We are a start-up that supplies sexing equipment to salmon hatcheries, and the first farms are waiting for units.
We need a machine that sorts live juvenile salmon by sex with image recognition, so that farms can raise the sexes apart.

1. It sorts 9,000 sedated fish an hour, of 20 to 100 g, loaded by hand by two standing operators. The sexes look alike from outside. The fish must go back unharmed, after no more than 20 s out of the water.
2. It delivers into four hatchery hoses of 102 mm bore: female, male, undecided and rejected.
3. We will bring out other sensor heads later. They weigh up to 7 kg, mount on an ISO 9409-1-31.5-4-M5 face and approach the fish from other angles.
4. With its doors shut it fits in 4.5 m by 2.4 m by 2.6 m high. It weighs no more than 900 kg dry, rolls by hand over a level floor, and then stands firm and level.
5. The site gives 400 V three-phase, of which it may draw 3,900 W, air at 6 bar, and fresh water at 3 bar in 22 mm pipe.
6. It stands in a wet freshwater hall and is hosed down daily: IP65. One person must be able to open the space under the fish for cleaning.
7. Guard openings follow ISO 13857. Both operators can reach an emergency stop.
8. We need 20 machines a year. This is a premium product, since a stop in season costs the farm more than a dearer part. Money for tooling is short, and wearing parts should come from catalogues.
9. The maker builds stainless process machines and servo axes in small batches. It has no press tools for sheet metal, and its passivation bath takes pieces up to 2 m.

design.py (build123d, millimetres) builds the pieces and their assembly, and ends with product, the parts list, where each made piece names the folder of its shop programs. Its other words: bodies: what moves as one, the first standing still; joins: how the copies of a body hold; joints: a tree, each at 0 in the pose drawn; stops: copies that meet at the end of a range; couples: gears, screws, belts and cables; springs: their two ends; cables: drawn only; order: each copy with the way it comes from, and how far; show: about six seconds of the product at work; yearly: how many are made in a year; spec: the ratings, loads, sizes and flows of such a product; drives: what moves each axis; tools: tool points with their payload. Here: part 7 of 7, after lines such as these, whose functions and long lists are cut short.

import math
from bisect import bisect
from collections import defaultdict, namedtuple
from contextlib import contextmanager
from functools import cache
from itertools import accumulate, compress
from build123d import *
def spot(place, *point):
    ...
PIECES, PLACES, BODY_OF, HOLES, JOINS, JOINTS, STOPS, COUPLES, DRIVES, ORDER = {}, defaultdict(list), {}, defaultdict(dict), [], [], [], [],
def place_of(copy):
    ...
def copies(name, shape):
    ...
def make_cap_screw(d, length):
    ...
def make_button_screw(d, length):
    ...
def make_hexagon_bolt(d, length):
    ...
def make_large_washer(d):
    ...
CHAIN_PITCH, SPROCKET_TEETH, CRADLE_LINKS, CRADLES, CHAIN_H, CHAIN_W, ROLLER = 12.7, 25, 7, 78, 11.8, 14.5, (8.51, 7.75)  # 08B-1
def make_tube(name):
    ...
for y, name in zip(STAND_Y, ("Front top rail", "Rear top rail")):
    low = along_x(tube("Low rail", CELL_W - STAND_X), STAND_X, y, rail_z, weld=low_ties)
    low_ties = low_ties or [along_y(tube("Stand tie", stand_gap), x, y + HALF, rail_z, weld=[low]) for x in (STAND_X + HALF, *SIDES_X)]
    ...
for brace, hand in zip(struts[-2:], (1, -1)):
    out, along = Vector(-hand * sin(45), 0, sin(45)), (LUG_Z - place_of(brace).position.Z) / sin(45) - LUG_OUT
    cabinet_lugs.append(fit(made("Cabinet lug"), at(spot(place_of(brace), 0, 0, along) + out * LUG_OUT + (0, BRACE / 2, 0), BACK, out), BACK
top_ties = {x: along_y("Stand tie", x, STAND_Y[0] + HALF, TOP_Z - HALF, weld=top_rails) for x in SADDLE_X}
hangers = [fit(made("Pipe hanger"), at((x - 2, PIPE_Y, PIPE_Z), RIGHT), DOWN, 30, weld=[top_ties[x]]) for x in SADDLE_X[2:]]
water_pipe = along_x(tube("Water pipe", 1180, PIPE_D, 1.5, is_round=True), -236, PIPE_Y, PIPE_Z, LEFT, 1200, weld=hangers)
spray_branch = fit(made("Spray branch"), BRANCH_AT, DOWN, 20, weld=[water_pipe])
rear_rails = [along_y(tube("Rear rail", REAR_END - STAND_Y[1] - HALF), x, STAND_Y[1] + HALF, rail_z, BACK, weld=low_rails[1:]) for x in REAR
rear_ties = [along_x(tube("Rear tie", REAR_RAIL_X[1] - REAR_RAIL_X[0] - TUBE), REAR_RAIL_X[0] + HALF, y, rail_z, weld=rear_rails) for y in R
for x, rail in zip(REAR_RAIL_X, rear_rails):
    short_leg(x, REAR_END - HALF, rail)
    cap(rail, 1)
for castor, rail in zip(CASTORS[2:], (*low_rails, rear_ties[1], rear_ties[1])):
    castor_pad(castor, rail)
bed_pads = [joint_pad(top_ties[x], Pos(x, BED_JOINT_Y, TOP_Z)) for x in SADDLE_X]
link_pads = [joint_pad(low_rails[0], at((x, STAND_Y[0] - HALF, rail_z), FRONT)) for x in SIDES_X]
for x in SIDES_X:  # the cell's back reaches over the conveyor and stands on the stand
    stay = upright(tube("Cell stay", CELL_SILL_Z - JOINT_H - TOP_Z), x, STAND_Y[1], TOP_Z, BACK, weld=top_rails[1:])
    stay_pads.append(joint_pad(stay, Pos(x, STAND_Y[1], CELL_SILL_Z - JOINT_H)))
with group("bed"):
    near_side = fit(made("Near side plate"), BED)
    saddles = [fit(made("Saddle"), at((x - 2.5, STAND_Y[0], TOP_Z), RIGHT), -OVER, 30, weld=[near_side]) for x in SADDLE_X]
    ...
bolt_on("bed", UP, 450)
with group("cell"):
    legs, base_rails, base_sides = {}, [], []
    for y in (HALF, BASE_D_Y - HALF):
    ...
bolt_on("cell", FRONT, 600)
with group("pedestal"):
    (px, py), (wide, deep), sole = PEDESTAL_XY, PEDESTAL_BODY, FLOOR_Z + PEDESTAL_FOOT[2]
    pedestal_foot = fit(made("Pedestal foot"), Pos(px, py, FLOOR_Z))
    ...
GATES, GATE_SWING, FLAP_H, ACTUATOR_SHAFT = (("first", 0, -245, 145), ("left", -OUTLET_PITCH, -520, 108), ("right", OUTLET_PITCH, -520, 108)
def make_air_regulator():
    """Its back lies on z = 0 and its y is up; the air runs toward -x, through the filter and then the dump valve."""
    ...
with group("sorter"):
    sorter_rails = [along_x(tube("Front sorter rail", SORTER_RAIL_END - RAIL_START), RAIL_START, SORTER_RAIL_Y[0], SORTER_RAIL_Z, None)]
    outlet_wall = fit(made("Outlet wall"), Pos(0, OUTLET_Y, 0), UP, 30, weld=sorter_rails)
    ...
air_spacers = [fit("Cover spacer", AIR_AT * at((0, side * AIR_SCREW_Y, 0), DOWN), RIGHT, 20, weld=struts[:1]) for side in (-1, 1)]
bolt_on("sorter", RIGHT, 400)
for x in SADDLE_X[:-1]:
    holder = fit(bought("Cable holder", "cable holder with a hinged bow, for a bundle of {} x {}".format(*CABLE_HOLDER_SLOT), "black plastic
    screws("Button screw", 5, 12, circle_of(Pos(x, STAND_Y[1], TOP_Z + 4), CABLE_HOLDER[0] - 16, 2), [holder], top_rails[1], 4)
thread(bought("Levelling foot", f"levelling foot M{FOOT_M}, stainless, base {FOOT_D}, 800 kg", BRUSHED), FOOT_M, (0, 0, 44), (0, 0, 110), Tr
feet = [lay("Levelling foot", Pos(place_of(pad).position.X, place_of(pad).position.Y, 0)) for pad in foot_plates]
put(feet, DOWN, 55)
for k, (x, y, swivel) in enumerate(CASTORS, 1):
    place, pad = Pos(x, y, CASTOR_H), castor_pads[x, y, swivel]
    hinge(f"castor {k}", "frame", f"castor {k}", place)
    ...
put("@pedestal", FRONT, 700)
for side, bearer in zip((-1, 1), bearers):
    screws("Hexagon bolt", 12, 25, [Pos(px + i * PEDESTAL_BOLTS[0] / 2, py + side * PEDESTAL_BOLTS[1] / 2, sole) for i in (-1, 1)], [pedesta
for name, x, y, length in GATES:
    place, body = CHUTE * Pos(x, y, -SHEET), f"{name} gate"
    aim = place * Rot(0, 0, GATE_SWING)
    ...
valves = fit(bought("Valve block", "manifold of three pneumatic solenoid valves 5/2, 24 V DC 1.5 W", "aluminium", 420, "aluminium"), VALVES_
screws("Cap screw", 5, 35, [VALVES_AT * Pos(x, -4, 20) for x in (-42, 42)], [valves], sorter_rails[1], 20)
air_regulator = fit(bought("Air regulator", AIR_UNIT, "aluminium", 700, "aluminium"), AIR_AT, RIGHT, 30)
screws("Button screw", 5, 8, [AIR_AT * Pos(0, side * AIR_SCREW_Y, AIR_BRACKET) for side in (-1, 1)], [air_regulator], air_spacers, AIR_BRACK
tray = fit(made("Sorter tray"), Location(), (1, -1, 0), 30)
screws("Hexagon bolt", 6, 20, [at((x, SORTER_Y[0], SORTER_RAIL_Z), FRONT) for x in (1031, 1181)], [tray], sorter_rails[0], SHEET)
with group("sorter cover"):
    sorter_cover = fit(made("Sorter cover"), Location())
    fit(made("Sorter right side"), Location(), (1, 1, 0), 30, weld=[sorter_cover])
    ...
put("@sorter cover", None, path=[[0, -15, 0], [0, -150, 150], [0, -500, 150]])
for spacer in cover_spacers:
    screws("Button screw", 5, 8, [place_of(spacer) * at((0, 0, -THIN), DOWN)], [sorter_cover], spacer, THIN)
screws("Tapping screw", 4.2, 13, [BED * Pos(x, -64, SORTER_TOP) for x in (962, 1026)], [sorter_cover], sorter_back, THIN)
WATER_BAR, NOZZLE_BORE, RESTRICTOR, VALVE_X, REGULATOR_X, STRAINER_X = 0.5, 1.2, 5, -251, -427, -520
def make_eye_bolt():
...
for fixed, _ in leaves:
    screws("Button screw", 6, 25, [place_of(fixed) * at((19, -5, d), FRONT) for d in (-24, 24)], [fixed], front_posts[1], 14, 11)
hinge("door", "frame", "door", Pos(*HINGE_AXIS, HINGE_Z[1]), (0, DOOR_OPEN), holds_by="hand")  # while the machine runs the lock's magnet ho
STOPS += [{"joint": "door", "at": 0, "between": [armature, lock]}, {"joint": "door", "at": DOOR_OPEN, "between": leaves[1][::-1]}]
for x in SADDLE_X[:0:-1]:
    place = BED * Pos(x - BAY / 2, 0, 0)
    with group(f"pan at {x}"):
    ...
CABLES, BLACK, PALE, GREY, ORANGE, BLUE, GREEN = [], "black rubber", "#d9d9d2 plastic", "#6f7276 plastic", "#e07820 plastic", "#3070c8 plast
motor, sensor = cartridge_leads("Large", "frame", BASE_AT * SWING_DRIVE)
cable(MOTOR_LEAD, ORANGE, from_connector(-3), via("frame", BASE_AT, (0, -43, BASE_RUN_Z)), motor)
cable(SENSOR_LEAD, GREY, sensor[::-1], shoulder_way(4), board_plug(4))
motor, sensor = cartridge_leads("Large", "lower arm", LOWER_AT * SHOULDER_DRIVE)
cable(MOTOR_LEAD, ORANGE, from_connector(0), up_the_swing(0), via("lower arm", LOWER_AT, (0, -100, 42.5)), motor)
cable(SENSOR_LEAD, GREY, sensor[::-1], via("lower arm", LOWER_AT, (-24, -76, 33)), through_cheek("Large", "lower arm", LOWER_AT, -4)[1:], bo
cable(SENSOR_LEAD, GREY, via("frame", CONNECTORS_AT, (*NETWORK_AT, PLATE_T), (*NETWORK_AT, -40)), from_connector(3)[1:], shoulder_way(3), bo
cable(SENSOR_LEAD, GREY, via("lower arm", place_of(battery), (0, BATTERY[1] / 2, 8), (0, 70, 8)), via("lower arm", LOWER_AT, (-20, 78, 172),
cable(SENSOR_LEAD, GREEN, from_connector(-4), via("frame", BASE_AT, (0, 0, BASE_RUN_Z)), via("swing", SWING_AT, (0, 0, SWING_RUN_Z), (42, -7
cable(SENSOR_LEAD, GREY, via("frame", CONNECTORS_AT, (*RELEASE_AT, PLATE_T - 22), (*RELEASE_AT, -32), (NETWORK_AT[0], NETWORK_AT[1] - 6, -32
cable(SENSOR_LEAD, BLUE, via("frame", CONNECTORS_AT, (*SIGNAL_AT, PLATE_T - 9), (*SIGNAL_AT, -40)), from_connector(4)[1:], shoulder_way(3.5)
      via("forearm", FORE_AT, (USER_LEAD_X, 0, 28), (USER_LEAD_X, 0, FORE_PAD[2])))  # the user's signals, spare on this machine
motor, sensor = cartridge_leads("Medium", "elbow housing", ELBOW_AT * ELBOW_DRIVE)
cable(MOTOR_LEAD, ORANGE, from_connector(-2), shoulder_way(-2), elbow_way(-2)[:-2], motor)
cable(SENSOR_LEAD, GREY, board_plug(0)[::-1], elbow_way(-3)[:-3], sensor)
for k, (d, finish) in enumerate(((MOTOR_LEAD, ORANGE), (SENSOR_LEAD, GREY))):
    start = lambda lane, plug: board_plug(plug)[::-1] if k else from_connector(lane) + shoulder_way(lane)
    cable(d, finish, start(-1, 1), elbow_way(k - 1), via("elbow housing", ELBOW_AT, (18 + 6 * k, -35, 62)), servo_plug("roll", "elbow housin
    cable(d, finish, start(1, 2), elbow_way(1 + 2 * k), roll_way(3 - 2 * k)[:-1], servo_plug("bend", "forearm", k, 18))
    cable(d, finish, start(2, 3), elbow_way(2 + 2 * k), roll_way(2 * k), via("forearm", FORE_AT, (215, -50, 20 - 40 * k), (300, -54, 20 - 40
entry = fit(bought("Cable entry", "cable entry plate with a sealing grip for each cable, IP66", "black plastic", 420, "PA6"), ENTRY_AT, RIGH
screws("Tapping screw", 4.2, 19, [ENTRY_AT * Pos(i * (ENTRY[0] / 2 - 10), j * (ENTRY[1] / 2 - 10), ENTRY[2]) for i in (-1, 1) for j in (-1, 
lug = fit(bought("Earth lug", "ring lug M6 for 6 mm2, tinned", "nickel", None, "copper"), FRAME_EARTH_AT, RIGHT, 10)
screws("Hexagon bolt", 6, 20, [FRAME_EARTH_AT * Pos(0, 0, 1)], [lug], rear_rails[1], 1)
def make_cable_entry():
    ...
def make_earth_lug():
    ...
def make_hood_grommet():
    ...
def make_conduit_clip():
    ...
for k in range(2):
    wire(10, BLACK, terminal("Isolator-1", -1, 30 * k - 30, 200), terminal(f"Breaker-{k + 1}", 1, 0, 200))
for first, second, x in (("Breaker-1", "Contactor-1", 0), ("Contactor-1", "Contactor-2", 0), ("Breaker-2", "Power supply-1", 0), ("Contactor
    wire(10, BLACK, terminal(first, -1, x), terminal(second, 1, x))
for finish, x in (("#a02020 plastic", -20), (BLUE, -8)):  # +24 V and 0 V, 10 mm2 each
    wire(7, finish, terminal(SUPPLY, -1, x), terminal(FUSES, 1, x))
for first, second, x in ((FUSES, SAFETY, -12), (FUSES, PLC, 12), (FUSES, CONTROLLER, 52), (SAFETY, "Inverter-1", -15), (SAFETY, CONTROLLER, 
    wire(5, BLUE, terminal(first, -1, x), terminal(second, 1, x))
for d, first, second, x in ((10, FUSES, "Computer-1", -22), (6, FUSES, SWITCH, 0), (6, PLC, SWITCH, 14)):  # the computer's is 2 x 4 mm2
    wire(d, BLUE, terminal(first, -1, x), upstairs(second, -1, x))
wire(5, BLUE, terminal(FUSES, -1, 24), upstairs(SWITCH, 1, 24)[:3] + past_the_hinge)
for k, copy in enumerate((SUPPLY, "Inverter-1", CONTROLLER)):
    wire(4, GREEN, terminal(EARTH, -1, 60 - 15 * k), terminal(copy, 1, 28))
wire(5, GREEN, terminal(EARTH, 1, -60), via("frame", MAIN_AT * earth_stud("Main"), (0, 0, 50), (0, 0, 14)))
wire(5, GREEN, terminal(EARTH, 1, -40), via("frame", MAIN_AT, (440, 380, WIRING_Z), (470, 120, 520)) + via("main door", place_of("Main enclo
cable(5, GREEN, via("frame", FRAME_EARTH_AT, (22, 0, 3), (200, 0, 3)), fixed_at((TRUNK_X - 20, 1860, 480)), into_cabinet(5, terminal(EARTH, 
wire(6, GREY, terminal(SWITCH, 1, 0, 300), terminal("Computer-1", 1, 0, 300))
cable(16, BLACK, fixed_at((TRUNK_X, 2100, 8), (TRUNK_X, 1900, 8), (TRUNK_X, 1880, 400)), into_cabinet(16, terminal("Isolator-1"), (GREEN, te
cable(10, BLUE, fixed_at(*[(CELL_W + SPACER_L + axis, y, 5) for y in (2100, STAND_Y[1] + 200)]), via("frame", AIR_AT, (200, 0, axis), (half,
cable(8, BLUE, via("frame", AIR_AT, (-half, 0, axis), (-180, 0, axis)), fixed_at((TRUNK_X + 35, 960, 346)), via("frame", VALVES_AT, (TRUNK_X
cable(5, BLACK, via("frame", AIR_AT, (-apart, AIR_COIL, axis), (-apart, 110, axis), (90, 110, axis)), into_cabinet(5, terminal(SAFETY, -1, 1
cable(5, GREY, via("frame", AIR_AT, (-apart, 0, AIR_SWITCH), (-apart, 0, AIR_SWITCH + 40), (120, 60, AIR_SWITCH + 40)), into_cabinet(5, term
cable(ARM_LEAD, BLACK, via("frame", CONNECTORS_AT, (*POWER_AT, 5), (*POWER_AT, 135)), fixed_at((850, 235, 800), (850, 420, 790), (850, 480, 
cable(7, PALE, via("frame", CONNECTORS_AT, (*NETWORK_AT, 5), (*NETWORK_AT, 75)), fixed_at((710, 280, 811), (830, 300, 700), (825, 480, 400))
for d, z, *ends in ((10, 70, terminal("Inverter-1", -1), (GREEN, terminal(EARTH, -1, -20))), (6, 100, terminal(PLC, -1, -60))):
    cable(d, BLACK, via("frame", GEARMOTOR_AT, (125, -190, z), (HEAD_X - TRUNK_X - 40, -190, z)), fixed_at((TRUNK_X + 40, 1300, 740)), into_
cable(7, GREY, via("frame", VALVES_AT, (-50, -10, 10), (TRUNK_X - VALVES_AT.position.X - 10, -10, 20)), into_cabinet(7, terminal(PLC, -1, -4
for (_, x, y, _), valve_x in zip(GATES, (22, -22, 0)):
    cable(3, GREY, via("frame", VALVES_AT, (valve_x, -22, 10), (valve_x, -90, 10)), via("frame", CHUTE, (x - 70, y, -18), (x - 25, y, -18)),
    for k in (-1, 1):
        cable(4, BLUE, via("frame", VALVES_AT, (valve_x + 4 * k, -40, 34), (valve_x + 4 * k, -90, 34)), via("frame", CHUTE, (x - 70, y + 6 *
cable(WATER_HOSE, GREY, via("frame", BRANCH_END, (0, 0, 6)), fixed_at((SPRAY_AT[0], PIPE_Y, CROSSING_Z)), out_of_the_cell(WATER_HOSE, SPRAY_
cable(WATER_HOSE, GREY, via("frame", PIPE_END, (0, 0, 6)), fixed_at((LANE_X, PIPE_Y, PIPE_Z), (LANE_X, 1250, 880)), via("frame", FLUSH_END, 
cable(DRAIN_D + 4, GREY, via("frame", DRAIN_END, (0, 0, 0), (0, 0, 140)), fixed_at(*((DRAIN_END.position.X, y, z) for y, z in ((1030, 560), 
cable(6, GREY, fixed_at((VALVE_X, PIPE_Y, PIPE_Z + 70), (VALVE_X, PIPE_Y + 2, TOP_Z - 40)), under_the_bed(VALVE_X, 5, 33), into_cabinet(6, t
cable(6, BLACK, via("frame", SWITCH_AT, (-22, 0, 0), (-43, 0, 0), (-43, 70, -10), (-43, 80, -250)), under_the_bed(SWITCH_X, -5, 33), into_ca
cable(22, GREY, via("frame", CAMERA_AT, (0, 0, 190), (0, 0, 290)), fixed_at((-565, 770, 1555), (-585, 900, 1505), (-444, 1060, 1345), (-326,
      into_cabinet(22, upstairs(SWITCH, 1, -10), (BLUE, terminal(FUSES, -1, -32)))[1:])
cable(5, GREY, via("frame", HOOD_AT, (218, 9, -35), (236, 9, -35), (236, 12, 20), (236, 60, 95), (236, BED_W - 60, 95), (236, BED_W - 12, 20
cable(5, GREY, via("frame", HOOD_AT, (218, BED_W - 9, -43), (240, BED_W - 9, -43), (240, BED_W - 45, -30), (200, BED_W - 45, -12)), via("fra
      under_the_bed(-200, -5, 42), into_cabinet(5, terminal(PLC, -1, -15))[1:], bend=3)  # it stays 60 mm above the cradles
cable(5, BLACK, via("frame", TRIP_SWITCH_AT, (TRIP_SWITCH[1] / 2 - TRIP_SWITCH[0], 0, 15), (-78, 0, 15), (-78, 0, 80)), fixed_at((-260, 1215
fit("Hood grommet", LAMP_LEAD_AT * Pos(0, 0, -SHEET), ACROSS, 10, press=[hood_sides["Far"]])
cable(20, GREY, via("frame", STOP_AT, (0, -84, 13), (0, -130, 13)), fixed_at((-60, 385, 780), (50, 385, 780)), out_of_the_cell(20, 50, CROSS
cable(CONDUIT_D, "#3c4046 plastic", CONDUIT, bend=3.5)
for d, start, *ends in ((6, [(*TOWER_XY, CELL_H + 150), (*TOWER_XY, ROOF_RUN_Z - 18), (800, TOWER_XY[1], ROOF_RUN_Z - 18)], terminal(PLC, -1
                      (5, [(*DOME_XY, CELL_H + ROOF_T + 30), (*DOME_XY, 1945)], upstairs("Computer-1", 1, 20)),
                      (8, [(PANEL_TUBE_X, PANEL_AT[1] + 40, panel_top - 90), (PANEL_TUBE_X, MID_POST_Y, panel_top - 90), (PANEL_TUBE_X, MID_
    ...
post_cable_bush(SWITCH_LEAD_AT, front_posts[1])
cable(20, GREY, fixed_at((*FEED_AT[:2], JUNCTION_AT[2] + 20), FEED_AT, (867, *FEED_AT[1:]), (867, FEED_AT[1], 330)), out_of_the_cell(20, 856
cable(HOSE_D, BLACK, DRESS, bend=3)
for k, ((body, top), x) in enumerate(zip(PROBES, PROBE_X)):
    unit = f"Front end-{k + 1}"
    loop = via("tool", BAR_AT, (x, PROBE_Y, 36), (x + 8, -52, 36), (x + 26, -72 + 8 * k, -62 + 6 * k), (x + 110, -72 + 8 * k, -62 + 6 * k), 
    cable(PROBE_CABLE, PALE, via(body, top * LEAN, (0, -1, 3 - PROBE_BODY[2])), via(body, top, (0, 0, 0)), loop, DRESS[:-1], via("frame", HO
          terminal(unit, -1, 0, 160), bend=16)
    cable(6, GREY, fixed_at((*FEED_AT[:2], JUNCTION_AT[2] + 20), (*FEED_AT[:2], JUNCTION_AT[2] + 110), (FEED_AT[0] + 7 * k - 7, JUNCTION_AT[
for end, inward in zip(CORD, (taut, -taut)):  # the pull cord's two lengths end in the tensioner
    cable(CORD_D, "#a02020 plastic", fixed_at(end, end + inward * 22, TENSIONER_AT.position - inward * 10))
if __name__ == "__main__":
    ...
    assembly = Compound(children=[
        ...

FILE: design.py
        *copies("Side enclosure", make_enclosure("Side")),  # Side enclosure
        *copies("Roof", make_roof()),  # Roof
        *copies("Hood grommet", make_hood_grommet()),  # Hood grommet
        *copies("Tower base", make_tower_base()),  # Tower base
        *copies("Tower pole", make_tower_pole()),  # Tower pole
        *copies("Green tower lens", make_tower_lens("Green")),  # Green tower lens
        *copies("Red tower lens", make_tower_lens("Red")),  # Red tower lens
        *copies("Antenna", make_antenna()),  # Antenna
        *copies("Lower glazing", make_lower_glazing()),  # Lower glazing
        *copies("Large washer M6", make_large_washer(6)),  # Large washer M6
        *copies("Hexagon bolt M6x20", make_hexagon_bolt(6, 20)),  # Hexagon bolt M6x20
        *copies("Left glazing", make_left_glazing()),  # Left glazing
        *copies("Button screw M6x20", make_button_screw(6, 20)),  # Button screw M6x20
        *copies("Right glazing", make_right_glazing()),  # Right glazing
        *copies("Conduit clip", make_conduit_clip()),  # Conduit clip
        *copies("Rear apron", make_rear_apron()),  # Rear apron
        *copies("Corner plate", make_corner_plate()),  # Corner plate
        *copies("Rear glazing", make_rear_glazing()),  # Rear glazing
        *copies("Eye bolt", make_eye_bolt()),  # Eye bolt
        *copies("Cord grip", make_cord_grip()),  # Cord grip
        *copies("Cord tensioner", make_cord_tensioner()),  # Cord tensioner
        *copies("Post cable bush", make_post_cable_bush()),  # Post cable bush
        *copies("Panel flange", make_panel_flange()),  # Panel flange
        *copies("Panel arm", make_tube("Panel arm")),  # Panel arm
        *copies("Panel elbow", make_panel_elbow()),  # Panel elbow
        *copies("Panel tube", make_tube("Panel tube")),  # Panel tube
        *copies("Panel case", make_panel_case()),  # Panel case
        *copies("Panel bezel", make_panel_bezel()),  # Panel bezel
        *copies("Panel screen", make_panel_screen()),  # Panel screen
        *copies("Panel coupling", make_panel_coupling()),  # Panel coupling
        *copies("Stop base", make_stop_base()),  # Stop base
        *copies("Stop lid", make_stop_lid()),  # Stop lid
        *copies("Stop button", make_stop_button()),  # Stop button
        *copies("Cap screw M5x60", make_cap_screw(5, 60)),  # Cap screw M5x60
        *copies("Main mounting plate", make_mounting_plate("Main")),  # Main mounting plate
        *copies("Arm controller", make_unit("Arm controller")),  # Arm controller
        *copies("Button screw M5x12", make_button_screw(5, 12)),  # Button screw M5x12
        *copies("Isolator", make_unit("Isolator")),  # Isolator
        *copies("Breaker", make_unit("Breaker")),  # Breaker
        *copies("Contactor", make_unit("Contactor")),  # Contactor
        *copies("Power supply", make_unit("Power supply")),  # Power supply
        *copies("Fuse module", make_unit("Fuse module")),  # Fuse module
        *copies("Earth bar", make_unit("Earth bar")),  # Earth bar
        *copies("Safety relay", make_unit("Safety relay")),  # Safety relay
        *copies("Logic controller", make_unit("Logic controller")),  # Logic controller
        *copies("Inverter", make_unit("Inverter")),  # Inverter
        *copies("Air regulator", make_air_regulator()),  # Air regulator
        *copies("Isolator handle", make_isolator_handle()),  # Isolator handle
        *copies("Main enclosure door", make_enclosure_door("Main")),  # Main enclosure door
        *copies("Main lock cam", make_lock_cam()),  # Main lock cam
        *copies("Riser wall grommet", make_wall_grommet("Riser")),  # Riser wall grommet
        *copies("Upper mounting plate", make_mounting_plate("Upper")),  # Upper mounting plate
        *copies("Computer", make_unit("Computer")),  # Computer
        *copies("Network switch", make_unit("Network switch")),  # Network switch
        *copies("Upper enclosure door", make_enclosure_door("Upper")),  # Upper enclosure door
        *copies("Upper lock cam", make_lock_cam()),  # Upper lock cam
        *copies("Cabinet cooler", make_cabinet_cooler()),  # Cabinet cooler
        *copies("Junction box", make_junction_box()),  # Junction box
        *copies("Junction gland", make_junction_gland()),  # Junction gland
        *copies("Junction wall grommet", make_wall_grommet("Junction")),  # Junction wall grommet
        *copies("Hose fitting", make_hose_fitting()),  # Hose fitting
        *copies("Hose seal", make_hose_seal()),  # Hose seal
        *copies("Side mounting plate", make_mounting_plate("Side")),  # Side mounting plate
        *copies("Front end", make_unit("Front end")),  # Front end
        *copies("Side enclosure door", make_enclosure_door("Side")),  # Side enclosure door
        *copies("Side lock cam", make_lock_cam()),  # Side lock cam
        *copies("Door lock", make_door_lock()),  # Door lock
        *copies("Handle stile", make_tube("Handle stile")),  # Handle stile
        *copies("Door bar", make_tube("Door bar")),  # Door bar
        *copies("Hinge stile", make_tube("Hinge stile")),  # Hinge stile
        *copies("Lock armature", make_lock_armature()),  # Lock armature
        *copies("Door pane", make_door_pane()),  # Door pane
        *copies("Door handle", make_door_handle()),  # Door handle
        *copies("Plain fixed leaf", make_fixed_leaf("Plain")),  # Plain fixed leaf
        *copies("Plain door leaf", make_door_leaf("Plain")),  # Plain door leaf
        *copies("Button screw M6x25", make_button_screw(6, 25)),  # Button screw M6x25
        *copies("Switch fixed leaf", make_fixed_leaf("Switch")),  # Switch fixed leaf
        *copies("Switch door leaf", make_door_leaf("Switch")),  # Switch door leaf
        *copies("Cable entry", make_cable_entry()),  # Cable entry
        *copies("Earth lug", make_earth_lug()),  # Earth lug
    ])

BODIES = defaultdict(list)

for copy, body in BODY_OF.items():
    BODIES[body].append(copy)


def stroke(angles, seconds, pressed=0, **more):
    return {"move": {**dict(zip(POSE, angles)), **{body: pressed for body, _ in PROBES}, **{name.replace("_", " "): value for name, value in more.items()}}, "seconds": seconds}


INDEX, THROW = 3 * CRADLE_LINKS * 360 / SPROCKET_TEETH, -2 * GATE_SWING  # the shaft's turn for three cradles; a gate's stroke

product = {
    "name": "Salmon sorter with a six-axis ultrasound arm",
    "yearly": 20,
    "pieces": PIECES,
    "bodies": dict(BODIES),  # chains and cradles travel round the sprockets, but are listed with the frame
    "joins": JOINS,
    "joints": JOINTS,
    "couples": COUPLES,
    "drives": DRIVES,
    "springs": SPRINGS,
    "stops": STOPS,
    "tools": [{"on": tool_flange, "at": FLANGE_AT.position, "payload_kg": 7}],
    # Rails and what they feed:
    #   400 V, 3 phases, 16 A isolator with its handle on the side wall: breaker 1 -> contactors 1 and 2 in series -> arm controller's drives (2 kW), and on through breaker 3
    #     to the inverter; breaker 2 -> power supply.
    #   Earth bar: mains core, frame, main enclosure and its door, supply, inverter, arm controller, and a core each in the arm's and the gearmotor's lead. In the arm a core
    #     of each motor's lead ends on the can's lug or the servo's case, which earths the link that holds it; the swing, which holds no motor, has a lead and a lug of its own.
    #   Arm controller, 320 V: six amplifiers (13 A peak for axes 1 and 2, 8 A for axis 3, 3 A for the wrist) and one 24 V output for the six brakes (2.2 A), by 20 cores
    #     of the black lead, the power connector (16 A 500 V) and one orange lead a motor, whose plug bears 16 A and fits no resolver socket. Its 24 V stays on in a stop: the button
    #     on the base, on two cores of the pale lead, then has it release the brakes, and the measuring board, whose 24 V and RS-485 come by the same lead, goes on reading the six grey
    #     resolver leads. With the mains off, the battery pulses the resolvers and keeps the turn counts.
    #   Inverter, 400 V 1.3 A: gearmotor. Its encoder goes to the logic controller.
    #   24 V 40 A, by 2 x 10 mm2 to the fuses, 26 A in all on nine channels: computer 14.6 A (2 x 4 mm2), arm controller and brakes 3 A, three front ends 1.9 A, logic controller 1.8 A,
    #     cooler 1.7 A, panel 1.5 A, safety relay 0.8 A, camera 0.25 A, network switch 0.25 A.
    #   Logic controller outputs, 24 V 0.5 A each: three gate valves, water valve, lamps, tower, door lock.
    #   Safety relay, two channels: pull cord, stop button, the hood's trip flap and the hinge switch open it, and the button on the panel or the stop station resets it. It takes the torque off both drives
    #     and drops both contactors and the air dump valve, and the brakes close.
    #   Air, 6 bar: regulator and dump valve on the stand (its pressure switch goes to the logic controller) -> valve block -> two tubes to each gate. No air enters a cabinet.
    #   Water, 3 bar: strainer -> regulator, 0.5 bar -> valve -> pipe -> one hose to the two fan nozzles, and one
    #     through a restrictor to the chute. The pan under the cell's part of the bed drains by a push-on hose; the chute's water leaves with the fish.
    "cables": CABLES,
    "order": ORDER[0],
    "show": [stroke((-1.4, 11.9, -14.8, 0, 2.8, -1.4), 0.4),
             stroke((-7.3, 21.2, -19.4, 4.8, 4.9, -9.3), 0.4, 6),
             stroke((-6.9, 19.7, -20.4, -2.6, -2.6, -5.8), 0.7, 10),
             stroke((-5, 15.6, -21.7, 0, 6.1, -5), 0.3),
             stroke((-54.1, -0.8, -4, 0, 4.7, -54.1), 0.7),
             stroke((-51.8, 11.1, -9, -1.4, 5.8, -51.2), 0.4, 6),
             stroke((-51.9, 9.4, -10, 0.8, -3.4, -52.3), 0.7, 10),
             stroke((-52.6, 4.4, -11.4, 0, 6.9, -52.6), 0.3, first_gate=THROW, left_gate=THROW),
             stroke((-54.1, -0.8, -4, 0, 4.7, -54.1), 1.1, head_shaft=INDEX, first_gate=0, right_gate=THROW),
             stroke((0, 0, 0, 0, 0, 0), 1.1, head_shaft=2 * INDEX, left_gate=0, right_gate=0)],
    "spec": {"grams": 700_000,
             "size": [None, None, 2315], "volts": 400, "watts": 3900, "ip": 65,
             # The hoses join the three rigid ways: supply to flush restrictor, supply to spray branch, spray bar to nozzle.
             "flows": [{"of": "water", "bar": bar, "in": list(start), "out": list(end), "bore": least} for bar, start, end, least in (
                 (3, spot(place_of(inlet_pipe), 0, 0, 5), spot(PIPE_END, 0, 0, 3), RESTRICTOR), (3, spot(place_of(inlet_pipe), 0, 0, 5), spot(BRANCH_END, 0, 0, 3), 10),
                 (WATER_BAR, spot(SPRAY_END, 0, 0, 3), spot(NOZZLES[0], 0, 0, 8.5), NOZZLE_BORE))],
             "loads": [{"joint": "head shaft", "newton_metres": 55}]},
}
